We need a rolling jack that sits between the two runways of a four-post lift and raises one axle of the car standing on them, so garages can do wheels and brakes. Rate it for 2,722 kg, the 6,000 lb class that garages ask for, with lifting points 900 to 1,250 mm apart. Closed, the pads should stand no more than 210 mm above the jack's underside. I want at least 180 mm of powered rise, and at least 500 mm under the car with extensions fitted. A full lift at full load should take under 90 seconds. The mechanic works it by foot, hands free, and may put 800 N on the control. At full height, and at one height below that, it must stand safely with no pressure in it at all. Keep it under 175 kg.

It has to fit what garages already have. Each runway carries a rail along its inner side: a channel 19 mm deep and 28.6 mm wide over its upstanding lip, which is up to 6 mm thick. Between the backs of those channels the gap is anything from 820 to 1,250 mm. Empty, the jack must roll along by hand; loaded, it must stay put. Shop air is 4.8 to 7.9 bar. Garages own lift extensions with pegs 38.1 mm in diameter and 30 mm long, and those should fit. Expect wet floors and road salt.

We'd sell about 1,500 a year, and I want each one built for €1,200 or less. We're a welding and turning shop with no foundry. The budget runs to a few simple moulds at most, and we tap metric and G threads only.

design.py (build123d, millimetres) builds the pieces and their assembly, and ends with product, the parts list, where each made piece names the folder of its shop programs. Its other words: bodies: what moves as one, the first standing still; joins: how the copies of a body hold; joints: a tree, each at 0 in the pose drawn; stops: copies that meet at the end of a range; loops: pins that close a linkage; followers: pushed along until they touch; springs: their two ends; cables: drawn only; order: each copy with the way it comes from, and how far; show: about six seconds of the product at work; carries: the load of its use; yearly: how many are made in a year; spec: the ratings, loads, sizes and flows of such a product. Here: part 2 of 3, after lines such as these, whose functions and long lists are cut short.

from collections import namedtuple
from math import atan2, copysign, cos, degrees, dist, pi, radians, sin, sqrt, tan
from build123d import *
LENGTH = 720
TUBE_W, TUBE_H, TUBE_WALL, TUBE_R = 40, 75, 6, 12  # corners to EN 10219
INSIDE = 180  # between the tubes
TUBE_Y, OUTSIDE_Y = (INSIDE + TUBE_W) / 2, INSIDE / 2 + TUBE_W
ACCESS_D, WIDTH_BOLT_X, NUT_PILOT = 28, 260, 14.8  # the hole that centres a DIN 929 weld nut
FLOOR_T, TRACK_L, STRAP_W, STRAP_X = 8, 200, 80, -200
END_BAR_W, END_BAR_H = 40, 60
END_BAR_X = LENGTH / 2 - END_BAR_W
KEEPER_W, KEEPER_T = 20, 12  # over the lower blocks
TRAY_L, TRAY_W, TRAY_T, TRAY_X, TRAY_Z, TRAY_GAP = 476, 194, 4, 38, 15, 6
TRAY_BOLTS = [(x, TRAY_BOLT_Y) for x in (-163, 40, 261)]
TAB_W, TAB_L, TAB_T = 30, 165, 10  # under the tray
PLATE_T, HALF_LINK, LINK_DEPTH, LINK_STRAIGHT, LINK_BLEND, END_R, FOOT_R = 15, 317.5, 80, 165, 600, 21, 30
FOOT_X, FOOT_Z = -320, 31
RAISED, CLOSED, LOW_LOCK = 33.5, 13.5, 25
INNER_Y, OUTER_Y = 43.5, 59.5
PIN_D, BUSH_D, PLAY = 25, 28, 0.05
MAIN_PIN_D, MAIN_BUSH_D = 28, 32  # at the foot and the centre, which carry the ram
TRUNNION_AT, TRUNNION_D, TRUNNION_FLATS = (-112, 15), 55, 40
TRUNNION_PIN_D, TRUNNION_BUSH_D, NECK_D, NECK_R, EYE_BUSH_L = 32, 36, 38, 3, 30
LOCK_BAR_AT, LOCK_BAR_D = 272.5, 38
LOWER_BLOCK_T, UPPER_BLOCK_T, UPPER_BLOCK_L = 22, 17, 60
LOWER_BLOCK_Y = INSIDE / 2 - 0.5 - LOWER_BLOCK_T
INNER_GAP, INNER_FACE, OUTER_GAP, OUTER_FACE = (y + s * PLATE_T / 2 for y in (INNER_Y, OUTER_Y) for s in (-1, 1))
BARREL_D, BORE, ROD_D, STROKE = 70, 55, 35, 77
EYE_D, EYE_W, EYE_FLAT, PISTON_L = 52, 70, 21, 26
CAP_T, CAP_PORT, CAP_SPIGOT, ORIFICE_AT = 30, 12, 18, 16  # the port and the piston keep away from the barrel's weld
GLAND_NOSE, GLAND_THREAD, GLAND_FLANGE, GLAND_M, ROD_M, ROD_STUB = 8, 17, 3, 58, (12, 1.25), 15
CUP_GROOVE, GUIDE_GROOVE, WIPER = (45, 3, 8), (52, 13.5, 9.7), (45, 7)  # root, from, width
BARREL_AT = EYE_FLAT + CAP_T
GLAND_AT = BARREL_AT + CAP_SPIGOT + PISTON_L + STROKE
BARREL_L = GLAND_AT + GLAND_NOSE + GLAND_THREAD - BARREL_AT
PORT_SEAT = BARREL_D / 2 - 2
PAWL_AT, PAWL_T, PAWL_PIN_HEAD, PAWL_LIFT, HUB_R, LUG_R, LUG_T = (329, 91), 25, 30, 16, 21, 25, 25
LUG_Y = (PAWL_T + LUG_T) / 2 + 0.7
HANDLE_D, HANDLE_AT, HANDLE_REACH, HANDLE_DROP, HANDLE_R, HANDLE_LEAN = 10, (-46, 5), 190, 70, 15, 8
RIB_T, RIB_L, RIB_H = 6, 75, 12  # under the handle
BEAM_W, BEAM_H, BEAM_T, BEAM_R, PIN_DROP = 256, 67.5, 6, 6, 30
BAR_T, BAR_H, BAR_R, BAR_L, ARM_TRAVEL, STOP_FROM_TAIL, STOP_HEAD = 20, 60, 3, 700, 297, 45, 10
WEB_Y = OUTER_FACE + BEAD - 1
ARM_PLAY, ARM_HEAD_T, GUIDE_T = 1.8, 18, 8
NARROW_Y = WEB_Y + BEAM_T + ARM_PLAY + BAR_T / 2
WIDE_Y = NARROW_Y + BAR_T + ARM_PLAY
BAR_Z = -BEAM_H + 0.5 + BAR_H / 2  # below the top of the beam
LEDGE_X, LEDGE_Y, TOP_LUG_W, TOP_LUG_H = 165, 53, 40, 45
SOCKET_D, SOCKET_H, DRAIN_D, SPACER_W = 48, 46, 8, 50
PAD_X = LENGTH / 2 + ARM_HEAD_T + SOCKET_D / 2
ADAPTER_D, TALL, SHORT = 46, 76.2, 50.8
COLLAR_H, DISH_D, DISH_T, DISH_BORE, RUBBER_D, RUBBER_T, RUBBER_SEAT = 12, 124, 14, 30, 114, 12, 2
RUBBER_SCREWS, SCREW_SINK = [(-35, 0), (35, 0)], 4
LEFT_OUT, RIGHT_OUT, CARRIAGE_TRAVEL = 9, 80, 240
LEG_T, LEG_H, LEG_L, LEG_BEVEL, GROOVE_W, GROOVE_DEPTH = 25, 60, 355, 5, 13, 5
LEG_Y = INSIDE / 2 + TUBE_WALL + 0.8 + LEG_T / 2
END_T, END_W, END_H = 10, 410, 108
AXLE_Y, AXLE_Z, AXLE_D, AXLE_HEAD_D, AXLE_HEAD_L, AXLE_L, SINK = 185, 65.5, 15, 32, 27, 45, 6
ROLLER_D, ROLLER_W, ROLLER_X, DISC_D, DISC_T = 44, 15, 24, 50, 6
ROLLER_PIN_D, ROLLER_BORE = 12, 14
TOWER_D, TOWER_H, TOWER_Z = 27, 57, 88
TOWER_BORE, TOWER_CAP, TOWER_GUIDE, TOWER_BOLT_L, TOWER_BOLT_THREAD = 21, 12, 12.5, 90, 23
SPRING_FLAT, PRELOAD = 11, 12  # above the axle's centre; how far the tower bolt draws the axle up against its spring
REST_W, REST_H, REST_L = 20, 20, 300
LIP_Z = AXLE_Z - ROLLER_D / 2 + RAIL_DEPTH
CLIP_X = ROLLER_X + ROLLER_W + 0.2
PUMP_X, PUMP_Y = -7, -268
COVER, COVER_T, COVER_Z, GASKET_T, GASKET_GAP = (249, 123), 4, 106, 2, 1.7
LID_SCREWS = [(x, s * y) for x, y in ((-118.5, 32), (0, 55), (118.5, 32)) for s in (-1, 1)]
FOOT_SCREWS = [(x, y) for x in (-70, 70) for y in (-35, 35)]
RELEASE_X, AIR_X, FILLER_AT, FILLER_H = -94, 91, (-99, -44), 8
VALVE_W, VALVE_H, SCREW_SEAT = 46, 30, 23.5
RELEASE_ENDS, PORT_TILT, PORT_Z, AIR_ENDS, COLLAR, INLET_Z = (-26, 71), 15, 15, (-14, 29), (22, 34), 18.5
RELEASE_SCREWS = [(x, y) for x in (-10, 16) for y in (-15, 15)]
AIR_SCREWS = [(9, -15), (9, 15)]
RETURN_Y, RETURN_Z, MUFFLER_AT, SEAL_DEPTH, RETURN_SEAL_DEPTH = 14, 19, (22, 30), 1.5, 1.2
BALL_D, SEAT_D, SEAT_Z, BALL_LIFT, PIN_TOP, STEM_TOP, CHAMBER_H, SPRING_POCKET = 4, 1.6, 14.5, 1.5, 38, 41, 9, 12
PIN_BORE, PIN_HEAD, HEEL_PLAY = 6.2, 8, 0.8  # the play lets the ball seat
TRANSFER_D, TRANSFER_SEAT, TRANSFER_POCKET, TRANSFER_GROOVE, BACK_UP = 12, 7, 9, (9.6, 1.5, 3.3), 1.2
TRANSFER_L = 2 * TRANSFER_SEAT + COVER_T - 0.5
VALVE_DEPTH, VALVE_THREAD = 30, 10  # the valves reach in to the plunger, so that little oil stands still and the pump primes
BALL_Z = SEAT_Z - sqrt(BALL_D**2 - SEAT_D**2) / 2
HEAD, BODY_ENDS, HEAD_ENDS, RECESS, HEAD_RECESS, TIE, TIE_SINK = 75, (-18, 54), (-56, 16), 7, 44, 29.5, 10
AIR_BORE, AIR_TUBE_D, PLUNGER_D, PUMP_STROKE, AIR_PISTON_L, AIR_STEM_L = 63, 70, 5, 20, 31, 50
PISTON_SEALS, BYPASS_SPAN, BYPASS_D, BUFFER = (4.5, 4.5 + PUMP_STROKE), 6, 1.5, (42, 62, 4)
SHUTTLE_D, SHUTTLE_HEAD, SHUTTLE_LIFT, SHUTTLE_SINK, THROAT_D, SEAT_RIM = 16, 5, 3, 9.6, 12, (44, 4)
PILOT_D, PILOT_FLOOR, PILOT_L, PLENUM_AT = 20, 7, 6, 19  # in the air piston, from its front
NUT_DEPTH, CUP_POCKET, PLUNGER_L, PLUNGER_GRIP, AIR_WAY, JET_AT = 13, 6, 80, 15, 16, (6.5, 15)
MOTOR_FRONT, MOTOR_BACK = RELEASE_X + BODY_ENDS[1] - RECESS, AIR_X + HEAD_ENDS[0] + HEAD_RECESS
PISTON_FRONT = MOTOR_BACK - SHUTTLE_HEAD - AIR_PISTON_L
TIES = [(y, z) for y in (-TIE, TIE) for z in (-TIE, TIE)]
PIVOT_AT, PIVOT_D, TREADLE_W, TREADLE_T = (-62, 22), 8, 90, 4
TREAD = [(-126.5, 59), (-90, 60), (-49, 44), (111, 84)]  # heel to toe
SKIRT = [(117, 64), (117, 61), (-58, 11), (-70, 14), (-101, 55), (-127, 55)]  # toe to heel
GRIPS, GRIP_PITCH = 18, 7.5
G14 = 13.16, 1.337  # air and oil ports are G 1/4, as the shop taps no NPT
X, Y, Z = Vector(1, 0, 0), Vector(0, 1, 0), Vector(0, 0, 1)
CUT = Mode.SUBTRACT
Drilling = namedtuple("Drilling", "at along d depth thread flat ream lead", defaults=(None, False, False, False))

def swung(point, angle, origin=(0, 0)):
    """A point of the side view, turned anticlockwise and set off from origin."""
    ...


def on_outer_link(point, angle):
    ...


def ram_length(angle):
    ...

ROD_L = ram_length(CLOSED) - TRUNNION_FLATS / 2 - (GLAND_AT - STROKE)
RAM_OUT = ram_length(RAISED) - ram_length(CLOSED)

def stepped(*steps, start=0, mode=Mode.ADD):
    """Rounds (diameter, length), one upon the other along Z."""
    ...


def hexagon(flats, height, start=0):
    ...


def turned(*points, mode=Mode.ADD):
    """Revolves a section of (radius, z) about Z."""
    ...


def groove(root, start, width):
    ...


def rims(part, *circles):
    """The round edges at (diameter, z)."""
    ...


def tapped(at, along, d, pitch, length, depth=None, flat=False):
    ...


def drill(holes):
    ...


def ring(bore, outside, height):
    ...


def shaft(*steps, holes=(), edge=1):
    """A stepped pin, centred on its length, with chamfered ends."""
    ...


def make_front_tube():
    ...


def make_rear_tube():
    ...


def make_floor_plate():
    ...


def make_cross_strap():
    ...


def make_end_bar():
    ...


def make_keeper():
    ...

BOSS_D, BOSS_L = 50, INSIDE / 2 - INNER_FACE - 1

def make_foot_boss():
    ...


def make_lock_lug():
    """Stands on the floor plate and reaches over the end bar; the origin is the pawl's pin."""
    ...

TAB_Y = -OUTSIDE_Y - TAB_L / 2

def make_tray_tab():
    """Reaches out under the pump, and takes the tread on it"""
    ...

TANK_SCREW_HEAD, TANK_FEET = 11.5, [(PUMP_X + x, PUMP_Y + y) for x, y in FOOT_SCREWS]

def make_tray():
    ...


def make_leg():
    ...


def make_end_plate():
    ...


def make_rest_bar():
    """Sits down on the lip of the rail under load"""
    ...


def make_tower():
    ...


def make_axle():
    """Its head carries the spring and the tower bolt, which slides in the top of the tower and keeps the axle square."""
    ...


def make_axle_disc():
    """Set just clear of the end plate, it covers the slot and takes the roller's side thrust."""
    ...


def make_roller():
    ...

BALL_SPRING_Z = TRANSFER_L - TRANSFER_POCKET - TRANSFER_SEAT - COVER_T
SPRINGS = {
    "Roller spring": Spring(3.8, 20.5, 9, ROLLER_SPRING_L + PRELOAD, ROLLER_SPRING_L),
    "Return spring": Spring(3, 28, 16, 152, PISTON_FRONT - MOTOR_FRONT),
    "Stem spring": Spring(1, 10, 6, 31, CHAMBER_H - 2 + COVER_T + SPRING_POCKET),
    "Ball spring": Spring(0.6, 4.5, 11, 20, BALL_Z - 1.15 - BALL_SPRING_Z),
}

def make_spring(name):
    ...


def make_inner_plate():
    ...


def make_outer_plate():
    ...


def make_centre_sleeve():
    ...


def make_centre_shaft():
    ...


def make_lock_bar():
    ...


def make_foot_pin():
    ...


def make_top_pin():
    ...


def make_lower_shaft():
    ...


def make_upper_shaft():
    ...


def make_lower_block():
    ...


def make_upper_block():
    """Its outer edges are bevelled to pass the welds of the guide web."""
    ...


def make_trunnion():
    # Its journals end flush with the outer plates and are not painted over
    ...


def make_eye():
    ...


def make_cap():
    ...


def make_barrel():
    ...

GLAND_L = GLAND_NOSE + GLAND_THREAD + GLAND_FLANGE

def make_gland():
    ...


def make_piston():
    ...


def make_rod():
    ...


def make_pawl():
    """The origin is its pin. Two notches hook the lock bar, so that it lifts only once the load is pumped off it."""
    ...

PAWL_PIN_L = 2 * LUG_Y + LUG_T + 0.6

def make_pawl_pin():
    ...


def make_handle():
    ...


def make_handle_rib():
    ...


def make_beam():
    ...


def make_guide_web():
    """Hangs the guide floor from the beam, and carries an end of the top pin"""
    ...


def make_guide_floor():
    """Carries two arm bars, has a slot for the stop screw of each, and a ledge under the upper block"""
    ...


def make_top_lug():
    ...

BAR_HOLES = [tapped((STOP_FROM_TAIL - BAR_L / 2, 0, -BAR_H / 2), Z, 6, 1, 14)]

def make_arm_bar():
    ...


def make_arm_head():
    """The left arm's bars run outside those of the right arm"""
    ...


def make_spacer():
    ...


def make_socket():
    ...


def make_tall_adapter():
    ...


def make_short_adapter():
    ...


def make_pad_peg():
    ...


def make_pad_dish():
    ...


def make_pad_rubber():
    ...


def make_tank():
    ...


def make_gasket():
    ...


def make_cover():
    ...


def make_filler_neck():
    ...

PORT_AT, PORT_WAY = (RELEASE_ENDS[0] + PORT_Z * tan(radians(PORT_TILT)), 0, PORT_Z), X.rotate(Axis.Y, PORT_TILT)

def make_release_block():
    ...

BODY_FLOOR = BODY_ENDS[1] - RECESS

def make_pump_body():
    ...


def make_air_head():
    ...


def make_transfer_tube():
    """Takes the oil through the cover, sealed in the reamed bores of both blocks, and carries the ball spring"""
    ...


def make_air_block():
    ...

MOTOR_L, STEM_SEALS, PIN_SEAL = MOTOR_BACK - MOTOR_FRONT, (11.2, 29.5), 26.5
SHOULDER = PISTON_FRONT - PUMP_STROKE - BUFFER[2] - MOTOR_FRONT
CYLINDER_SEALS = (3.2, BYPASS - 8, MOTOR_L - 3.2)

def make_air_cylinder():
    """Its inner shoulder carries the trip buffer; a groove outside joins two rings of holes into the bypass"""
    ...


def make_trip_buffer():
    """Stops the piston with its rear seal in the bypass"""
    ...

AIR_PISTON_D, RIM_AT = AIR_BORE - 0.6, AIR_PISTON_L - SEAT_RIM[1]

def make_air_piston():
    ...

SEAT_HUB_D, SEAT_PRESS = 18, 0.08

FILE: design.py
SEAT_HOLES = [Drilling(way * SEAT_HUB_D / 2 + Z * (PLENUM_AT + RIM_AT) / 2, -way, 5, SEAT_HUB_D + 1) for way in (X, Y)]

def make_shuttle_seat():
    """Its hub stops the shuttle piston, and lets the air out sideways"""
    with BuildPart() as seat:
        stepped((SEAT_HUB_D, RIM_AT - PLENUM_AT), (SEAT_RIM[0] + SEAT_PRESS, SEAT_RIM[1]), start=PLENUM_AT)
        chamfer(rims(seat, (SEAT_RIM[0] + SEAT_PRESS, RIM_AT)), 0.4)
        Hole(THROAT_D / 2)
        drill(SEAT_HOLES)
    return seat.part


PILOT_TOP = PLENUM_AT - SHUTTLE_LIFT
PILOT_HOLES = [tapped((0, 0, AIR_PISTON_L), -Z, 4, 0.7, 9.5)]


def make_shuttle_piston():
    with BuildPart() as piston:
        stepped((PILOT_D - 0.2, PILOT_L), (7, AIR_PISTON_L - PILOT_TOP), start=PILOT_TOP - PILOT_L)
        groove(16.5, PILOT_TOP - PILOT_L / 2 - 1.35, 2.7)
        drill(PILOT_HOLES)
    return piston.part


def make_shuttle():
    """Air holds it on its seat during the working stroke"""
    with BuildPart() as shuttle:
        stepped((SHUTTLE_D, SHUTTLE_HEAD))
        with Locations((0, 0, SHUTTLE_HEAD)):
            CounterSinkHole(4.5 / 2, SHUTTLE_SINK / 2, SHUTTLE_HEAD, 90)
    return shuttle.part


PLUNGER_STEPS = [(PLUNGER_D - 0.03, PLUNGER_L - PLUNGER_GRIP), (PLUNGER_D + 0.025, PLUNGER_GRIP)]


def make_plunger():
    return shaft(*PLUNGER_STEPS, edge=0.4)


NUT_FLATS, NUT_HEAD, NUT_BORE = 19, 5, PLUNGER_D + 0.1


def make_plunger_nut():
    with BuildPart() as nut:
        hexagon(NUT_FLATS, NUT_HEAD)
        stepped((13.5, NUT_DEPTH - 8.5), (16, 6), (13.5, 2.5), start=-NUT_DEPTH)
        chamfer(rims(nut, (16, -8.5)), 1)
        Hole(NUT_BORE / 2)
    return nut.part


def make_release_pin():
    """Its collar meets the block when the ball is fully open."""
    tip, collar = BALL_Z + BALL_D / 2, VALVE_H + BALL_LIFT
    with BuildPart() as pin:
        stepped((SEAT_D - 0.5, 4.5), (2.5, 3), (PIN_BORE - PLAY, collar - tip - 7.5), (11, 2), (PIN_HEAD, PIN_TOP - collar - 2), start=tip)
        groove(3.6, PIN_SEAL - 1, 2)
        chamfer(rims(pin, (PIN_HEAD, PIN_TOP)), 0.5)
    return pin.part


def make_air_stem():
    """Pressed down, its lower O-ring leaves the bore and air passes its waist."""
    with BuildPart() as stem:
        stepped((11, 2), (8 - PLAY, COLLAR[1] - CHAMBER_H), (5, STEM_TOP - COLLAR[1]), start=CHAMBER_H - 2)
        groove(4.5, STEM_SEALS[0] + 2, STEM_SEALS[1] - STEM_SEALS[0] - 4.5)
        for z in STEM_SEALS:
            groove(5.5, z - 1, 2)
        chamfer(rims(stem, (5, STEM_TOP)), 1)
    return stem.part


def drafted(profile, y, thickness, draft):
    """A side view of (x, z), so thick at the height of the pivot, and thicker above it by draft degrees a side."""
    def half(z):
        return thickness / 2 + (z - PIVOT_AT[1]) * tan(radians(draft))
    with BuildPart() as part:
        with BuildSketch(Plane.XZ):
            Polygon(*profile, align=None)
        extrude(amount=TREADLE_W, both=True)
        with BuildSketch(Plane.YZ):
            Polygon((y - half(0), 0), (y + half(0), 0), (y + half(100), 100), (y - half(100), 100), align=None)
        extrude(amount=150, both=True, mode=Mode.INTERSECT)
    return part.part


TREADLE_HOLES = [Drilling((PIVOT_AT[0], -TREADLE_W / 2 - 1, PIVOT_AT[1]), Y, PIVOT_D + 0.1, TREADLE_W + 2)]
POST_W = 14


def make_treadle(holes=TREADLE_HOLES):
    heel, knee, valley, toe = [(x, z - TREADLE_T) for x, z in TREAD]
    slope = degrees(atan2(toe[1] - valley[1], toe[0] - valley[0]))
    inner_toe = (toe[0] - 3, toe[1] - 0.8)
    with BuildPart() as treadle:
        add(drafted([*TREAD, *SKIRT], 0, TREADLE_W, -1))
        add(drafted([(-130, heel[1]), (-101, heel[1]), knee, valley, inner_toe, (toe[0] + 17, 1), (-130, 1)], 0, TREADLE_W - 2 * TREADLE_T, -1), mode=CUT)
        # Ribs and posts that press the two valves, and lugs beside the release block
        post, deck = POST_W / 2, [(x, z + 1) for x, z in (inner_toe, valley, knee, (-120, heel[1]))]
        pad = PIN_TOP + HEEL_PLAY
        add(drafted([(RELEASE_X - post, pad), (valley[0], pad), (AIR_X - post - 6, 58), (AIR_X - post, STEM_TOP), (AIR_X + post, STEM_TOP), *deck], 0, 2.4, 0.6))
        for x, foot, top in ((AIR_X, STEM_TOP, 76.5), (RELEASE_X, pad, 57.5)):
            with BuildSketch(Plane((x, 0, foot))):
                Rectangle(2.6, POST_W)
            with BuildSketch(Plane((x, 0, top))):
                Rectangle(3.4, 3 * POST_W)
            loft()
        for y in (-1, 1):
            add(drafted([(-80, 53), (-70, 15), (-54, 15), (-46, 42), (valley[0], 42)], y * (VALVE_W / 2 + 2.8), 3.8, 0.6))
        for k in range(GRIPS):
            rib = [swung(p, slope, swung((5 + k * GRIP_PITCH, 0), slope, TREAD[2])) for p in ((-2.9, -0.5), (2.9, -0.5), (1, 1.8), (-1, 1.8))]
            add(drafted(rib, 0, TREADLE_W - 8, -1))
        drill(holes)
    return treadle.part


PIVOT_CLIP = TREADLE_W / 2 + 0.3


def make_treadle_pin():
    with BuildPart() as pin:
        add(shaft((PIVOT_D - 0.1, TREADLE_W + 7), edge=0.5))
        for z in (PIVOT_CLIP, -PIVOT_CLIP - 0.75):
            groove(6, z, 0.75)
    return pin.part


# ---- Bought parts


def hex_bolt(d, length, heavy=None):
    flats, head = heavy or {10: (16, 6.4), 12: (18, 7.5)}[d]
    with BuildPart() as bolt:
        hexagon(flats, head)
        turned((flats / 2, head), (flats, head - flats / 3), (flats, head), mode=CUT)
        stepped((d, length), start=-length)
    return bolt.part


def screw(d, length, head_d, head_h):
    with BuildPart() as part:
        stepped((d, length), (head_d, head_h), start=-length)
        fillet(rims(part, (head_d, head_h)), head_h / 4)
    return part.part


def countersunk_screw(d, length, head):
    with BuildPart() as part:
        turned((0, -length), (d / 2, -length), (d / 2, (d - head) / 2), (head / 2, 0), (0, 0))
    return part.part


def set_screw(d, length):
    with BuildPart() as part:
        stepped((d, length), start=-length)
    return part.part


def make_weld_nut():
    with BuildPart() as nut:
        hexagon(19, 10)
        stepped((NUT_PILOT - 0.1, 1.4), start=-1.4)
        Hole(12 / 2)
    return nut.part


def slit_ring(bore, outside, height, slit):
    with BuildPart() as part:
        add(ring(bore, outside, height))
        Box(outside, slit, 3 * height, align=(Align.MIN, Align.CENTER, Align.CENTER), mode=CUT)
    return part.part


def e_clip(root, outside, thickness):
    return slit_ring(root, outside, thickness, 0.8 * root)


def o_ring(bore, cord):
    return Torus((bore + cord) / 2, cord / 2)


def fitting(stub, *steps, bore=4):
    """Screws in along -Z. Steps are (diameter, length) or (flats, length, "hex")."""
    with BuildPart() as part:
        stepped(stub, start=-stub[1])
        z = 0
        for size, length, *six_sided in steps:
            hexagon(size, length, z) if six_sided else stepped((size, length), start=z)
            z += length
        Hole(bore / 2)
    return part.part


def cartridge(depth, *head, bore=3):
    """An M10 x 1 valve whose nose seals on the floor of a hole so deep; the origin is the inner end of its thread."""
    return fitting((8.8, depth - VALVE_THREAD), (10, VALVE_THREAD + (0.5 if head else -0.5)), *head, bore=bore)


def make_orifice():
    """Its slotted head tightens on the flat floor of the cylinder's port"""
    head_d, head_h, slot = 9, 3, 1.2
    with BuildPart() as orifice:
        add(fitting((6, 6), (head_d, head_h), bore=0.8))
        with Locations((0, 0, head_h)):
            Box(head_d, slot, 2 * slot, mode=CUT)
    return orifice.part


HOSE_D, FERRULE, BANJO_Z = 14, (20, 36), 12


def make_banjo():
    with BuildPart() as banjo:
        stepped((G14[0], 11), (21, 2 * BANJO_Z), start=-11)
        hexagon(17, 6, 2 * BANJO_Z)
        with Locations(Pos(0, 0, BANJO_Z) * Rot(90, 0, 0)):
            stepped((12, 18), FERRULE)
        drill([Drilling((0, 0, -11), Z, 4, 11 + BANJO_Z), Drilling((0, -18 - FERRULE[1], BANJO_Z), Y, 4, 18 + FERRULE[1])])
    return banjo.part


# ---- Places


def side_view(point, angle=0):
    return Pos(point[0], 0, point[1]) * Rot(0, -angle, 0)


SIDES = (-1, 1)  # front, rear
ALONG_X, TO_FRONT, TO_REAR, FLIP, HALF_TURN = Rot(0, 90, 0), Rot(90, 0, 0), Rot(-90, 0, 0), Rot(180, 0, 0), Rot(0, 0, 180)
OUTWARD = {-1: TO_FRONT, 1: TO_REAR}
FOOT, CENTRE = side_view((FOOT_X, FOOT_Z)), side_view(on_outer_link((0, 0), RAISED))
TOP, LOWER = side_view(on_outer_link((-HALF_LINK, 0), RAISED)), side_view(on_outer_link((HALF_LINK, 0), RAISED))
UPPER = Pos(LOWER.position.X, 0, TOP.position.Z)
INNER, OUTER = CENTRE * Rot(0, -RAISED, 0), CENTRE * Rot(0, RAISED, 0)
TRUNNION = side_view(on_outer_link(TRUNNION_AT, RAISED))
RAM_WAY = (TRUNNION.position - FOOT.position).normalized()
CYLINDER = FOOT * Rot(0, RAM_WAY.get_angle(Z), 0)
PISTON = CYLINDER * Pos(0, 0, BARREL_AT + CAP_SPIGOT + RAM_OUT)
ROD_END = CYLINDER * Pos(0, 0, ram_length(RAISED))
BANJO = CYLINDER * Pos(-PORT_SEAT, 0, EYE_FLAT + CAP_PORT) * Rot(0, -90, 0)
PAWL = side_view(PAWL_AT)
PAWL_PIN = PAWL * Pos(0, PAWL_PIN_L / 2) * TO_FRONT
HANDLE = PAWL * side_view(HANDLE_AT, HANDLE_LEAN)
BEAM = Pos(0, 0, TOP.position.Z + PIN_DROP)
ARMS = BEAM * Pos(0, 0, BAR_Z)

BARS = [*[ARMS * Pos(ARM_HEAD_T + (BAR_L - LENGTH) / 2, s * WIDE_Y) * HALF_TURN for s in SIDES], *[ARMS * Pos((LENGTH - BAR_L) / 2, s * NARROW_Y) for s in SIDES]]
SOCKETS = [ARMS * Pos(s * PAD_X, 0, BAR_H / 2) for s in SIDES]
DISHES = [socket * Pos(0, 0, TALL + SHORT + COLLAR_H) for socket in SOCKETS]
CARRIAGES = [HALF_TURN * Pos(LENGTH / 2 + LEFT_OUT, 0), Pos(LENGTH / 2 + RIGHT_OUT, 0)]
AXLES = [carriage * Pos(0, s * AXLE_Y, AXLE_Z) * ALONG_X for carriage in CARRIAGES for s in SIDES]
DISCS = [axle * Pos(0, 0, END_T + 0.25) for axle in AXLES]
TOWERS = [carriage * Pos(-TOWER_D / 2, s * AXLE_Y) for carriage in CARRIAGES for s in SIDES]

WIDTH_BOLTS = [Pos(s * WIDTH_BOLT_X, 0, TUBE_H / 2) * OUTWARD[s] for s in SIDES]
TANK = Pos(PUMP_X, PUMP_Y, TRAY_Z)
PUMP = TANK * Pos(0, 0, COVER_Z)
RELEASE, AIR = PUMP * Pos(RELEASE_X, 0), PUMP * Pos(AIR_X, 0)
BODY, AIR_HEAD = RELEASE * Pos(0, 0, -COVER_T), AIR * Pos(0, 0, -COVER_T)
MOTOR = PUMP * Pos(0, 0, -COVER_T - HEAD / 2) * ALONG_X
AIR_PISTON = MOTOR * Pos(0, 0, PISTON_FRONT)
SHUTTLE = AIR_PISTON * Pos(0, 0, AIR_PISTON_L)
TRANSFER = BODY * Pos(0, 0, -TRANSFER_SEAT)
TRANSFER_ENDS = [TRANSFER * Pos(0, 0, TRANSFER_L) * FLIP, TRANSFER]
OUTLET = RELEASE * Pos(PORT_AT) * Rot(0, PORT_TILT - 90, 0)
INLET = AIR * Pos(AIR_ENDS[1], 0, INLET_Z) * ALONG_X
PIVOT = PUMP * side_view(PIVOT_AT)
SPRING_FEET = {"Return spring": MOTOR * Pos(0, 0, MOTOR_FRONT), "Stem spring": AIR_HEAD * Pos(0, 0, -SPRING_POCKET), "Ball spring": RELEASE * Pos(0, 0, BALL_SPRING_Z)}
ROLLER_SPRINGS = [tower * Pos(0, 0, AXLE_Z + SPRING_FLAT) for tower in TOWERS]


def copies(part, places):
    return [place * part for place in places]


def across(place, y, length=0):
    """Front and rear places for a round part that reaches from y to y + length."""
    return [place * Pos(0, s * y) * OUTWARD[s] * Pos(0, 0, length) for s in SIDES]


if __name__ == "__main__":
    main_bushes = [*across(FOOT, INNER_GAP), *across(CENTRE, INNER_GAP)]
    link_bushes = [*across(UPPER, INNER_GAP), *across(TOP, OUTER_GAP), *across(LOWER, OUTER_GAP)]
    assembly = Compound(children=[
        Pos(0, -TUBE_Y, TUBE_H / 2) * make_front_tube(),  # Front tube-1
        Pos(0, TUBE_Y, TUBE_H / 2) * make_rear_tube(),  # Rear tube-1
        Pos((LENGTH - TRACK_L) / 2, 0, FLOOR_T / 2) * make_floor_plate(),  # Floor plate-1
        Pos(STRAP_X, 0, FLOOR_T / 2) * make_cross_strap(),  # Cross strap-1
        Pos(END_BAR_X + END_BAR_W / 2, 0, FLOOR_T + END_BAR_H / 2) * make_end_bar(),  # End bar-1
        *copies(make_keeper(), [Pos((LENGTH - TRACK_L - END_BAR_W) / 2, s * (INSIDE - KEEPER_W) / 2, TUBE_H - KEEPER_T / 2) for s in SIDES]),  # Keeper
        *copies(make_foot_boss(), [FOOT * Rot(0, 0, turn) * TO_FRONT * Pos(0, 0, INSIDE / 2 - BOSS_L) for turn in (0, 180)]),  # Foot boss
        *copies(make_lock_lug(), [PAWL * Pos(0, s * LUG_Y) for s in SIDES]),  # Lock lug
        *copies(make_tray_tab(), [Pos(x, TAB_Y, TRAY_Z - TRAY_T - TAB_T / 2) for x, _ in TRAY_BOLTS]),  # Tray tab
        *copies(make_weld_nut(), [place * Pos(0, 0, OUTSIDE_Y) for place in WIDTH_BOLTS]),  # Weld nut
        *copies(hex_bolt(12, 40), [place * Pos(0, 0, LEG_Y + LEG_T / 2 - GROOVE_DEPTH + 40) for place in WIDTH_BOLTS]),  # Width bolt
        Pos(0, 0, TRAY_Z - TRAY_T) * make_tray(),  # Tray-1
        *copies(ring(10.5, 20, 2), [Pos(x, y, TRAY_Z) for x, y in TRAY_BOLTS]),  # Tray washer
        *copies(hex_bolt(10, 16), [Pos(x, y, TRAY_Z + 2) for x, y in TRAY_BOLTS]),  # Tray bolt
        *copies(make_end_plate(), CARRIAGES),  # End plate
        *copies(make_leg(), [c * Pos(0, s * LEG_Y, TUBE_H / 2) * Rot(90 - 90 * s, 0, 0) for c in CARRIAGES for s in SIDES]),  # Leg
        *copies(make_rest_bar(), [c * Pos(END_T + REST_W / 2, 0, LIP_Z + SINK - 1 + REST_H / 2) for c in CARRIAGES]),  # Rest bar
        *copies(make_tower(), [tower * Pos(0, 0, TOWER_Z) for tower in TOWERS]),  # Tower
        *copies(hex_bolt(12, TOWER_BOLT_L, heavy=(22, 8)), [tower * Pos(0, 0, TOWER_Z + TOWER_H) for tower in TOWERS]),  # Tower bolt
        *copies(make_spring("Roller spring"), ROLLER_SPRINGS),  # Roller spring
        *copies(make_axle(), AXLES),  # Axle
        *copies(make_axle_disc(), DISCS),  # Axle disc
        *copies(set_screw(4, 16), [disc * Pos((AXLE_D - PLAY) / 2 + 16, 0, DISC_T / 2) * ALONG_X for disc in DISCS]),  # Disc screw
        *copies(make_roller(), [axle * Pos(0, 0, ROLLER_X) for axle in AXLES]),  # Roller
        *copies(ring(ROLLER_PIN_D, ROLLER_BORE + 0.04, ROLLER_W), [axle * Pos(0, 0, ROLLER_X) for axle in AXLES]),  # Roller bush
        *copies(e_clip(10, 20, 1.2), [axle * Pos(0, 0, CLIP_X) for axle in AXLES]),  # Roller clip
        *copies(make_inner_plate(), [INNER * Pos(0, s * INNER_Y) for s in SIDES]),  # Inner plate
        *copies(make_outer_plate(), [OUTER * Pos(0, s * OUTER_Y) for s in SIDES]),  # Outer plate
        CENTRE * Pos(0, INNER_GAP) * TO_FRONT * make_centre_sleeve(),  # Centre sleeve-1
        *copies(ring(MAIN_PIN_D, MAIN_BUSH_D + 0.04, PLATE_T), main_bushes),  # Main bush
        *copies(ring(PIN_D, BUSH_D + 0.04, PLATE_T), link_bushes),  # Link bush
        *copies(ring(TRUNNION_PIN_D, TRUNNION_BUSH_D + 0.04, PLATE_T), across(TRUNNION, OUTER_GAP)),  # Trunnion bush
        *copies(ring(MAIN_PIN_D, MAIN_BUSH_D + 0.04, EYE_BUSH_L), across(FOOT, EYE_W / 2 - EYE_BUSH_L)),  # Eye bush
        *copies(ring(PIN_D, BUSH_D + 0.04, LUG_T), across(PAWL, LUG_Y - LUG_T / 2)),  # Lock bush
        CENTRE * TO_FRONT * make_centre_shaft(),  # Centre shaft-1
        *copies(ring(10.5, 35, 3), across(CENTRE, OUTER_FACE)),  # Centre washer
        *copies(hex_bolt(10, 20), across(CENTRE, OUTER_FACE, 3)),  # Centre bolt
        OUTER * Pos(LOCK_BAR_AT, 0) * TO_FRONT * make_lock_bar(),  # Lock bar-1
        FOOT * TO_FRONT * make_foot_pin(),  # Foot pin-1
        TOP * TO_FRONT * make_top_pin(),  # Top pin-1
        *copies(set_screw(8, 10), [*[FOOT * Pos(0, s * (INSIDE / 2 - 2 * BOSS_L / 3), (MAIN_PIN_D - PLAY) / 2 + 10) for s in SIDES], *[place * Pos(0, 0, (PIN_D - PLAY) / 2 + 10) for place in (TOP * FLIP, PAWL)]]),  # Set screw
        LOWER * TO_FRONT * make_lower_shaft(),  # Lower shaft-1
        UPPER * TO_FRONT * make_upper_shaft(),  # Upper shaft-1
        *copies(make_lower_block(), [LOWER * Pos(0, s * (LOWER_BLOCK_Y + LOWER_BLOCK_T / 2)) * TO_FRONT for s in SIDES]),  # Lower block
        *copies(make_upper_block(), [UPPER * Rot(0, 0, turn) * TO_REAR * Pos(0, 0, INNER_FACE + 1 + UPPER_BLOCK_T / 2) for turn in (180, 0)]),  # Upper block
        ROD_END * Rot(0, -90, 0) * TO_FRONT * make_trunnion(),  # Trunnion-1
        ROD_END * Pos(0, 0, TRUNNION_FLATS / 2) * ring(13, 40, 6),  # Rod washer-1
        ROD_END * Pos(0, 0, TRUNNION_FLATS / 2 + 6) * screw(12, 65, 18, 12),  # Rod screw-1
        CYLINDER * Rot(0, -90, 0) * TO_FRONT * make_eye(),  # Eye-1
        CYLINDER * Pos(0, 0, EYE_FLAT) * make_cap(),  # Cap-1
        BANJO * Pos(0, 0, -ORIFICE_AT) * make_orifice(),  # Orifice-1
        CYLINDER * Pos(0, 0, BARREL_AT) * make_barrel(),  # Barrel-1
        CYLINDER * Pos(0, 0, GLAND_AT) * make_gland(),  # Gland-1
        CYLINDER * Pos(0, 0, GLAND_AT + GLAND_L - WIPER[1]) * ring(ROD_D - 0.5, WIPER[0] + 0.04, WIPER[1]),  # Wiper-1
        PISTON * make_piston(),  # Piston-1
        PISTON * Pos(0, 0, CUP_GROOVE[1] + 0.5) * ring(CUP_GROOVE[0], BORE + 1.2, CUP_GROOVE[2] - 1),  # Piston seal-1
        PISTON * Pos(0, 0, GUIDE_GROOVE[1] + 0.1) * slit_ring(GUIDE_GROOVE[0], BORE - PLAY, GUIDE_GROOVE[2] - 0.2, 2),  # Guide ring-1
        PISTON * Pos(0, 0, PISTON_L) * make_rod(),  # Rod-1
        BANJO * make_banjo(),  # Banjo-1
        PAWL * make_pawl(),  # Pawl-1
        HANDLE * make_handle(),  # Handle-1
        HANDLE * Pos(0, -(PAWL_T + RIB_L) / 2, -(HANDLE_D + RIB_H) / 2) * make_handle_rib(),  # Handle rib-1
        PAWL_PIN * make_pawl_pin(),  # Pawl pin-1
        PAWL_PIN * Pos(0, 0, PAWL_PIN_L) * ring(13, 30, 6),  # Pawl washer-1
        PAWL_PIN * Pos(0, 0, PAWL_PIN_L + 6) * hex_bolt(12, 20),  # Pawl bolt-1
        BEAM * make_beam(),  # Beam-1
        *copies(make_guide_web(), [BEAM * Pos(0, s * (WEB_Y + BEAM_T / 2)) for s in SIDES]),  # Guide web
        *copies(make_guide_floor(), [BEAM * Pos(0, 0, -BEAM_H - GUIDE_T / 2) * Rot(90 - 90 * s, 0, 0) for s in SIDES]),  # Guide floor
        BEAM * Pos(FOOT_X, 0, -BEAM_T - TOP_LUG_H / 2) * make_top_lug(),  # Top lug-1
        *copies(make_arm_bar(), BARS),  # Arm bar
        *copies(screw(6, 12, STOP_HEAD, 6), [bar * Pos(BAR_HOLES[0].at) * FLIP for bar in BARS]),  # Stop screw
        *copies(make_arm_head(), [ARMS * Pos((ARM_HEAD_T + s * LENGTH) / 2, 0) for s in SIDES]),  # Arm head
        ARMS * Pos(-(ARM_HEAD_T + LENGTH) / 2, 0) * make_spacer(),  # Spacer-1
        *copies(make_socket(), [socket * Pos(0, 0, -SOCKET_H) for socket in SOCKETS]),  # Socket
        *copies(make_tall_adapter(), SOCKETS),  # Tall adapter
        *copies(make_short_adapter(), [socket * Pos(0, 0, TALL) for socket in SOCKETS]),  # Short adapter
        *copies(make_pad_peg(), [dish * Pos(0, 0, -COLLAR_H) for dish in DISHES]),  # Pad peg
        *copies(make_pad_dish(), DISHES),  # Pad dish
        *copies(make_pad_rubber(), [dish * Pos(0, 0, DISH_T - RUBBER_SEAT) for dish in DISHES]),  # Pad rubber
        *copies(countersunk_screw(6, 16, 13.4), [dish * Pos(x, y, DISH_T - RUBBER_SEAT + RUBBER_T - SCREW_SINK) for dish in DISHES for x, y in RUBBER_SCREWS]),  # Pad screw
        TANK * make_tank(),  # Tank-1
        *copies(countersunk_screw(6.3, 19, TANK_SCREW_HEAD), [TANK * Pos(x, y, -TRAY_T) * FLIP for x, y in FOOT_SCREWS]),  # Tank screw
        PUMP * Pos(0, 0, -COVER_T - GASKET_T) * make_gasket(),  # Gasket-1
        PUMP * make_cover(),  # Cover-1
        *copies(screw(4.8, 19, 9.1, 4), [PUMP * Pos(x, y) for x, y in LID_SCREWS]),  # Cover screw
        PUMP * Pos(FILLER_AT) * make_filler_neck(),  # Filler neck-1
        PUMP * Pos(*FILLER_AT, FILLER_H) * fitting((12, 7), (14, 2), (15, 10), bore=2),  # Breather-1
        RELEASE * make_release_block(),  # Release block-1
        RELEASE * make_release_pin(),  # Release pin-1
        RELEASE * Pos(0, 0, PIN_SEAL) * o_ring(3.5, 1.5),  # Pin seal-1
        RELEASE * Pos(0, 0, BALL_Z) * Sphere(BALL_D / 2),  # Release ball-1
        SPRING_FEET["Ball spring"] * make_spring("Ball spring"),  # Ball spring-1
        RELEASE * Pos(0, VALVE_W / 2, RETURN_Z) * TO_REAR * set_screw(5, 5),  # Plug-1
        OUTLET * fitting((G14[0], 10), (19, 7, "hex"), (13, 4), (19, 15, "hex"), (13, 3), FERRULE),  # Hose end-1
        *copies(screw(6, 40, 10, 6), [*[RELEASE * Pos(x, y, SCREW_SEAT) for x, y in RELEASE_SCREWS], *[AIR * Pos(x, y, SCREW_SEAT) for x, y in AIR_SCREWS]]),  # Block screw
        TRANSFER * make_transfer_tube(),  # Transfer tube-1
        *copies(o_ring(9.5, 1.5), [end * Pos(0, 0, TRANSFER_GROOVE[1] + 1.2) for end in TRANSFER_ENDS]),  # Oil seal
        *copies(slit_ring(TRANSFER_GROOVE[0], TRANSFER_D, BACK_UP, 0.2), [end * Pos(0, 0, sum(TRANSFER_GROOVE[1:]) - BACK_UP) for end in TRANSFER_ENDS]),  # Back-up ring

        *copies(o_ring(5, 1.5), [RELEASE * Pos(0, RETURN_Y, RETURN_SEAL_DEPTH / 2), BODY * Pos(0, RETURN_Y, -RETURN_SEAL_DEPTH / 2)]),  # Return seal

        *copies(o_ring(AIR_WAY, 2), [AIR * Pos(0, 0, SEAL_DEPTH / 2), AIR_HEAD * Pos(0, 0, -SEAL_DEPTH / 2)]),  # Air seal
        BODY * make_pump_body(),  # Pump body-1
        TRANSFER * Pos(0, 0, -VALVE_THREAD) * cartridge(VALVE_DEPTH - TRANSFER_SEAT),  # Outlet valve-1
        BODY * Pos(0, 0, VALVE_THREAD - HEAD) * FLIP * cartridge(VALVE_DEPTH, (14, 5, "hex"), (18, 13), bore=4),  # Inlet valve-1
        BODY * Pos(0, VALVE_THREAD - HEAD / 2, -HEAD / 2) * TO_FRONT * cartridge(VALVE_DEPTH, (13, 4, "hex"), (12, 7)),  # Relief valve-1
        RELEASE * Pos(MUFFLER_AT) * fitting((10, 10), (13, 8), bore=7),  # Muffler-1
        MOTOR * Pos(0, 0, MOTOR_FRONT - NUT_DEPTH - 5) * ring(PLUNGER_D - 0.9, 12, 5),  # Plunger seal-1
        MOTOR * Pos(0, 0, MOTOR_FRONT) * make_plunger_nut(),  # Plunger nut-1
        AIR_PISTON * Pos(0, 0, PLUNGER_GRIP - AIR_STEM_L - PLUNGER_L / 2) * make_plunger(),  # Plunger-1
        MOTOR * Pos(0, 0, MOTOR_FRONT) * make_air_cylinder(),  # Air cylinder-1
        MOTOR * Pos(0, 0, MOTOR_FRONT + SHOULDER) * make_trip_buffer(),  # Trip buffer-1
        *copies(o_ring(66, 2), [MOTOR * Pos(0, 0, MOTOR_FRONT + z) for z in CYLINDER_SEALS]),  # Cylinder seal
        AIR_PISTON * make_air_piston(),  # Air piston-1
        *copies(o_ring(57, 3), [AIR_PISTON * Pos(0, 0, z) for z in PISTON_SEALS]),  # Air piston seal
        SPRING_FEET["Return spring"] * make_spring("Return spring"),  # Return spring-1
        AIR_PISTON * make_shuttle_seat(),  # Shuttle seat-1
        AIR_PISTON * make_shuttle_piston(),  # Shuttle piston-1
        AIR_PISTON * Pos(0, 0, PILOT_TOP - PILOT_L / 2) * o_ring(16, 2),  # Shuttle seal-1
        SHUTTLE * make_shuttle(),  # Shuttle-1
        SHUTTLE * Pos(0, 0, SHUTTLE_HEAD - 0.3) * countersunk_screw(4, 12, SHUTTLE_SINK - 0.6),  # Shuttle screw-1
        AIR_HEAD * make_air_head(),  # Air head-1
        *copies(screw(6, 150, 10, 6), [MOTOR * Pos(z, y, AIR_X + HEAD_ENDS[1] - TIE_SINK) for y, z in TIES]),  # Tie screw
        AIR * make_air_block(),  # Air block-1
        AIR * make_air_stem(),  # Air stem-1
        *copies(o_ring(5.3, 1.5), [AIR * Pos(0, 0, z) for z in STEM_SEALS]),  # Stem seal
        SPRING_FEET["Stem spring"] * make_spring("Stem spring"),  # Stem spring-1
        INLET * fitting((G14[0], 9), (14, 8, "hex"), (12, 5), (11, 7), (8, 4), (11, 3), (8, 9), bore=5),  # Air plug-1
        PUMP * make_treadle(),  # Treadle-1
        PIVOT * TO_FRONT * make_treadle_pin(),  # Treadle pin-1
        *copies(e_clip(6, 12, 0.7), across(PIVOT, PIVOT_CLIP)),  # Treadle clip
    ])


# ---- The product

# With the scissor closed the rated load takes 450 bar, friction included; the air motor gives 560 from 4.8 bar of air
RATED_LOAD, RELIEF_BAR, AIR_BAR = 26700, 500, 7.9
S235, S355, S690, ALLOY = "mild steel S235", "structural steel S355", "structural steel S690QL", "alloy steel 42CrMo4"
BLACK, ZINC = "black paint", "zinc steel"
MADE = [  # the barrel is cold-drawn E355+SR tube (yield 450 MPa), the beam is the bending grade S355MC, and the 42CrMo4 is bought quenched and tempered
    (S355, BLACK, "Front tube, Rear tube, Floor plate, Cross strap, End bar, Keeper, Foot boss, Lock lug, Tray tab, End plate, Leg, Rest bar, Tower, Axle disc, "
                  "Inner plate, Centre sleeve, Eye, Cap, Barrel, Pawl, Guide web, Top lug, Arm bar, Arm head, Spacer, Socket, "
                  "Tray, Handle, Handle rib, Beam"),
    (S690, BLACK, "Outer plate, Guide floor"),  # S355 could yield here at the relief valve's setting
    (S235, BLACK, "Cover, Filler neck"),
    (S355, ZINC, "Pad peg, Pad dish"),
    (ALLOY, ZINC, "Centre shaft, Lock bar, Foot pin, Top pin, Lower shaft, Upper shaft, Pawl pin"),
    (ALLOY, "blackened steel", "Trunnion"),
    ("steel C45", ZINC, "Roller, Release block, Release pin, Treadle pin"),
    ("steel C45", "blackened steel", "Tall adapter, Short adapter, Axle"),
    ("steel C45", "steel", "Piston, Pump body, Transfer tube"),
    ("steel C45", "chrome", "Rod"),
    ("ductile iron", ZINC, "Gland"),
    ("bearing steel 100Cr6", "steel", "Plunger"),
    ("aluminium 6061-T6", "aluminium", "Air head, Air block, Air cylinder, Air piston, Shuttle seat, Shuttle piston"),
    ("brass C360", "brass", "Plunger nut, Air stem"),
    ("spring steel", ZINC, ", ".join(SPRINGS)),
    ("acetal (POM)", "white plastic", "Shuttle"),
    ("acetal (POM)", "black plastic", "Lower block, Upper block"),
    ("HDPE", "#f7820f plastic", "Tank"),
    ("PA6-GF30", "black plastic", "Treadle"),
    ("rubber NBR", "black rubber", "Pad rubber, Gasket, Trip buffer")]
STANDARD = {
    "Width bolt": "ISO4017 M12x40", "Tray washer": "ISO7089 M10", "Tray bolt": "ISO4017 M10x16",
    "Roller clip": "DIN6799 10", "Centre bolt": "ISO4017 M10x20", "Set screw": "ISO4026 M8x10",
    "Rod screw": "ISO4762 M12x65", "Disc screw": "ISO4026 M4x16", "Pawl bolt": "ISO4017 M12x20", "Stop screw": "ISO4762 M6x12", "Pad screw": "ISO10642 M6x16",
    "Cover screw": "TAPPING 4.8x19", "Pin seal": "ORING 3.5x1.5", "Release ball": "BALL 4", "Plug": "ISO4026 M5x5",
    "Block screw": "ISO4762 M6x40", "Oil seal": "ORING 9.5x1.5", "Return seal": "ORING 5x1.5", "Air seal": "ORING 16x2", "Cylinder seal": "ORING 66x2", "Air piston seal": "ORING 57x3",
    "Shuttle seal": "ORING 16x2", "Shuttle screw": "ISO10642 M4x12", "Tie screw": "ISO4762 M6x150", "Stem seal": "ORING 5.3x1.5", "Treadle clip": "DIN6799 6"}


def thread(d, pitch, start, end, male=True):
    return [{"male": male, "d": d, "pitch": pitch, "from": [0, 0, start], "to": [0, 0, end]}]


def bought(name, material, finish, threads=()):
    return {"bought": name, "material": material, "finish": finish, **({"threads": threads} if threads else {})}


pieces = {name: {"folder": name.lower().replace(" ", "_"), "material": material, "finish": finish} for material, finish, names in MADE for name in names.split(", ")}
pieces |= {name: {"bought": size} for name, size in STANDARD.items()}
pieces |= {
    "Weld nut": bought("weld nut DIN 929 M12", "steel", BLACK, thread(12, 1.75, -1.4, 10, False)),
    "Tower bolt": bought(f"heavy hexagon bolt EN 14399-4 M12 x {TOWER_BOLT_L}, 10.9", "steel", ZINC, thread(12, 1.75, TOWER_BOLT_THREAD - TOWER_BOLT_L, -TOWER_BOLT_L)),
    "Centre washer": bought("large washer 10.5 x 35 x 3", "steel", ZINC),
    "Pawl washer": bought("heavy washer DIN 7349 13 x 30 x 6", "steel", ZINC),
    "Rod washer": bought("heavy washer 13 x 40 x 6", "steel", ZINC),
    "Tank screw": bought("countersunk tapping screw ISO 7050 6.3 x 19", "steel", ZINC, thread(6.3, -1.8, -3, -19)),
    "Roller bush": bought("wrapped bronze bush 12 x 14 x 15", "bronze", "bronze"),
    "Main bush": bought("wrapped bush 28 x 32 x 15, steel-backed PTFE", "steel", "steel"),
    "Link bush": bought("wrapped bush 25 x 28 x 15, steel-backed PTFE", "steel", "steel"),
    "Trunnion bush": bought("wrapped bush 32 x 36 x 15, steel-backed PTFE", "steel", "steel"),
    "Eye bush": bought("wrapped bush 28 x 32 x 30, steel-backed PTFE", "steel", "steel"),
    "Lock bush": bought("wrapped bush 25 x 28 x 25, steel-backed PTFE", "steel", "steel"),
    "Back-up ring": bought("split back-up ring 9.6 x 12 x 1.2", "PTFE", "white plastic") | {"flexible": True},
    "Orifice": bought("orifice screw M6 x 6 with slotted head, bore 0.8", "steel", "steel", thread(6, 1, 0, -6)),
    "Wiper": bought("metal-cased rod wiper 35 x 45 x 7, polyurethane", "TPU", "black rubber"),
    "Piston seal": bought("U-cup piston seal 55 x 45 x 7, polyurethane, 700 bar", "TPU", "blue rubber"),
    "Guide ring": bought("slit guide strip 9.5 x 1.5 for bore 55", "PTFE", "brown plastic") | {"flexible": True},
    "Plunger seal": bought("U-cup rod seal 5 x 12 x 5, polyurethane, 700 bar", "TPU", "blue rubber"),
    "Banjo": bought("banjo hose end G1/4 with bolt and bonded seals, 700 bar", "steel", ZINC, thread(*G14, 0, -11)),
    "Hose end": bought("swivel hose end G1/4 with bonded seal, 700 bar", "steel", ZINC, thread(*G14, 0, -10)),
    "Outlet valve": bought("screw-in check valve M10x1, 700 bar", "steel", "steel", thread(10, 1, VALVE_THREAD - 0.5, 0)),
    "Inlet valve": bought("suction check valve M10x1 with strainer, 700 bar", "steel", "steel", thread(10, 1, VALVE_THREAD, 0)),
    "Relief valve": bought(f"screw-in relief valve M10x1, set to {RELIEF_BAR} bar", "steel", "steel", thread(10, 1, VALVE_THREAD, 0)),
    "Breather": bought("breather plug M12x1.5", "brass", "brass", thread(12, 1.5, 0, -7)),
    "Muffler": bought("sintered air muffler M10x1, slotted", "bronze", "bronze", thread(10, 1, 0, -10)),
    "Air plug": bought("air coupler plug R1/4", "steel", ZINC, thread(*G14, 0, -9))}
for name in ("Rod screw", "Cover screw"):
    pieces[name]["finish"] = "blackened steel"
for name, threads in {"Rod": thread(*ROD_M, -ROD_STUB, -2.5) + thread(12, 1.75, ROD_L - 23, ROD_L, False),
                      "Piston": thread(*ROD_M, PISTON_L - ROD_STUB - 2, PISTON_L, False),
                      "Gland": thread(GLAND_M, 1.5, GLAND_NOSE, GLAND_NOSE + GLAND_THREAD - 3), "Barrel": thread(GLAND_M, 1.5, BARREL_L - GLAND_THREAD - 1, BARREL_L, False),
                      "Plunger nut": thread(16, 1.5, -8.5, -2.5),
                      "Pump body": [{"male": False, "d": 16, "pitch": 1.5, "from": [BODY_FLOOR, 0, -HEAD / 2], "to": [BODY_FLOOR - 10.5, 0, -HEAD / 2]}]}.items():
    pieces[name]["threads"] = threads


def named(text):
    """'Leg 1 2, Pawl' gives Leg-1, Leg-2 and Pawl-1."""
    names = []
    for item in text.split(", "):
        name = item.rstrip(" 0123456789")
        names += [f"{name}-{k}" for k in item[len(name):].split() or [1]]
    return names


def joined(how, first, others):
    return [[named(first)[0], other, how] for other in named(others)]


def at(place, z=0):
    return list((place * Pos(0, 0, z)).position)


def joint(name, kind, on, place, axis, limits=None, **more):
    return {"name": name, "type": kind, "on": on, "moves": name, "at": at(place), "axis": list(axis), **({"range": limits} if limits else {}), **more}


def stop(name, value, pair):
    return {"joint": name, "at": value, "between": named(pair)}


def sprung(name, number, foot, first, second):
    return {"copy": f"{name}-{number}", "from": [first, at(foot)], "to": [second, at(foot, SPRINGS[name].fitted)]}


def put(text, way=Z, travel=100):
    return {"put": [text] if text[0] == "@" else named(text), "from": list(way), "travel": travel}


def both(name, first=1, travel=40):
    """A front and a rear copy, each from its own side."""
    return [put(f"{name} {first}", -Y, travel), put(f"{name} {first + 1}", Y, travel)]


def group(name, *steps):
    return {"group": name, "steps": list(steps)}


ENDS = [("left", -X, 1, LEFT_OUT), ("right", X, 2, RIGHT_OUT)]
CORNERS = [(k, *ENDS[(k - 1) // 2][:3]) for k in (1, 2, 3, 4)]
RAM = [-RAM_OUT, STROKE - RAM_OUT]
TOE = degrees(atan2(STEM_TOP - COLLAR[1], AIR_X + POST_W / 2 - PIVOT_AT[0]))
STEM_TRAVEL = radians(TOE) * (AIR_X - PIVOT_AT[0])
HEEL = degrees(atan2(BALL_LIFT + HEEL_PLAY, PIVOT_AT[0] - RELEASE_X + PIN_HEAD / 2 - 1.5))
PORT_OUT = (BANJO * Pos(0, 0, 1)).position - BANJO.position


def carriage_steps(end, out, n):
    a, b = 2 * n - 1, 2 * n
    steps = [put(f"End plate {n}"), put(f"Leg {a} {b}", -out, 30), put(f"Rest bar {n}", out, 30), put(f"Tower {a} {b}", -out, 30),
             put(f"Roller spring {a} {b}", -Z), {"put": named(f"Axle {a} {b}"), "path": [[0, 0, -PRELOAD], list(-60 * out)]}, put(f"Tower bolt {a} {b}"),
             put(f"Axle disc {a} {b}", out, 50), put(f"Disc screw {a} {b}", -Z, 60)]
    for k in (a, b):
        steps += [group(f"roller {k}", put(f"Roller {k}"), put(f"Roller bush {k}", out, 30)), put(f"@roller {k}", out, 40), put(f"Roller clip {k}", Z, 30)]
    return steps


ORDER = [
    group("frame", put("Floor plate"), put("End bar"), put("Lock lug 1 2"), put("Front tube", -Y), put("Rear tube", Y), put("Cross strap", -Z), put("Keeper 1 2"),
          put("Foot boss 1 2"), put("Tray tab 1 2 3", -Y), *both("Weld nut")),
    put("@frame"), *both("Lock bush", travel=30),
    group("outer front", put("Outer plate 1"), put("Link bush 3 5, Trunnion bush 1", -Y, 20)),
    group("outer rear", put("Outer plate 2"), put("Link bush 4 6, Trunnion bush 2", Y, 20)),
    group("scissor", put("Centre sleeve"), *both("Inner plate"), *both("Main bush"), *both("Main bush", 3), *both("Link bush"), put("Upper shaft", -Y, 130),
          *both("Upper block"), put("Centre shaft", -Y, 130), put("@outer rear", Y), put("Trunnion, Lock bar, Lower shaft", -Y, 200), put("@outer front", -Y),
          *both("Centre washer"), *both("Centre bolt"), *both("Lower block")),
    {"put": ["@scissor"], "path": [[-80, 0, 0], [0, 0, 150]]},
    group("ram", put("Rod"), put("Piston", -RAM_WAY, 30), put("Guide ring", RAM_WAY, 160), put("Piston seal", -RAM_WAY, 30)),
    group("gland", put("Gland"), put("Wiper", RAM_WAY, 20)),
    group("cylinder", put("Cap"), put("Eye", -RAM_WAY), put("Barrel", RAM_WAY), *both("Eye bush"), put("Orifice", PORT_OUT, 30), put("@ram", RAM_WAY), put("@gland", RAM_WAY, 160),
          put("Banjo", PORT_OUT, 30)),
    put("@cylinder", PORT_OUT, 300), put("Foot pin", -Y, 250), put("Set screw 1 2", Z, 30), put("Rod washer", RAM_WAY, 30), put("Rod screw", RAM_WAY, 70),
    group("lock", put("Pawl"), put("Handle"), put("Handle rib", -Z)),
    {"put": ["@lock"], "path": [[0, 0, 60], [250, 0, 0]]}, put("Pawl pin", Y, 85), put("Pawl washer", -Y, 20), put("Pawl bolt", -Y, 20), put("Set screw 4", Z, 30),
    group("top", put("Beam"), put("Top lug", -Z), put("Guide web 1 2", -Z), put("Guide floor 1 2", -Z)),
    {"put": ["@top"], "path": [[80, 0, 0], [0, 0, 100]]}, put("Top pin", -Y, 220), put("Set screw 3", -Z, 30),
    group("left arm", put("Arm head 1"), put("Arm bar 1 2", X), put("Spacer", -X), put("Socket 1", -X)),
    group("right arm", put("Arm head 2"), put("Arm bar 3 4", -X), put("Socket 2", X)),
    put("@left arm", -X, 750), put("@right arm", X, 750), put("Stop screw 1 2 3 4", -Z, 30),
    *[step for end, out, n, _ in ENDS for step in (group(f"{end} carriage", *carriage_steps(end, out, n)), put(f"@{end} carriage", out, 370))],
    *both("Width bolt", travel=50),
    group("shuttle piston", put("Shuttle piston"), put("Shuttle seal", -X, 20)),
    group("air piston", put("Air piston"), put("Plunger", -X, 30), put("Air piston seal 1", -X, 100), put("Air piston seal 2", X, 30), put("@shuttle piston", X, 30),
          put("Shuttle seat", X, 30), put("Shuttle", X, 20), put("Shuttle screw", X, 20)),
    group("air cylinder", put("Air cylinder"), put("Trip buffer", X, 70), put("Cylinder seal 1", -X, 20), put("Cylinder seal 2", X, 50), put("Cylinder seal 3", X, 20)),
    group("transfer tube", put("Transfer tube"), put("Back-up ring 1", Z, 20), put("Oil seal 1", Z, 20), put("Back-up ring 2", -Z, 20), put("Oil seal 2", -Z, 20)),
    group("motor", put("Pump body"), put("Outlet valve"), put("Inlet valve", -Z), put("Relief valve", -Y), put("Plunger seal", X), put("Plunger nut", X),
          put("@air cylinder", X), put("Return spring", X, 150), put("@air piston", X, 170), put("Air head", X), put("Tie screw 1 2 3 4", X, 170)),
    group("release pin", put("Release pin"), put("Pin seal", -Z, 20)),
    group("air stem", put("Air stem"), put("Stem seal 1", Z, 40), put("Stem seal 2", Z, 20)),
    group("air valve", put("Air block"), put("@air stem", -Z), put("Air seal 1", -Z), put("Air plug", X)),
    group("release valve", put("Release block"), put("Plug", Y), put("Release ball", -Z), put("Return seal 1", -Z), put("@release pin")),
    group("cover", put("Cover"), put("Filler neck")),
    group("pump head", put("@motor"), put("@transfer tube"), put("Return seal 2, Air seal 2"), put("@cover"), put("Ball spring, Stem spring"), put("@release valve"), put("@air valve"),
          put("Block screw 1 2 3 4 5 6"), put("Muffler")),
    group("pump", put("Tank"), put("Gasket"), put("@pump head", Z, 120), put("Cover screw 1 2 3 4 5 6"), put("Breather"),
          put("Treadle"), put("Treadle pin", -Y, 110), put("Treadle clip 1 2", -X, 15), put("Tray", -Z), put("Tank screw 1 2 3 4", -Z)),
    put("@pump", -Y), put("Tray washer 1 2 3"), put("Tray bolt 1 2 3"), put("Hose end", -PORT_WAY, 30),
    put("Tall adapter 1 2"), put("Short adapter 1 2"),
    *[step for n in (1, 2) for step in (group(f"pad {n}", put(f"Pad peg {n}"), put(f"Pad dish {n}"), put(f"Pad rubber {n}"), put(f"Pad screw {2 * n - 1} {2 * n}")), put(f"@pad {n}"))]]

product = {
    "name": "Rolling bridge jack",
    "yearly": 1500,
    "pieces": pieces,
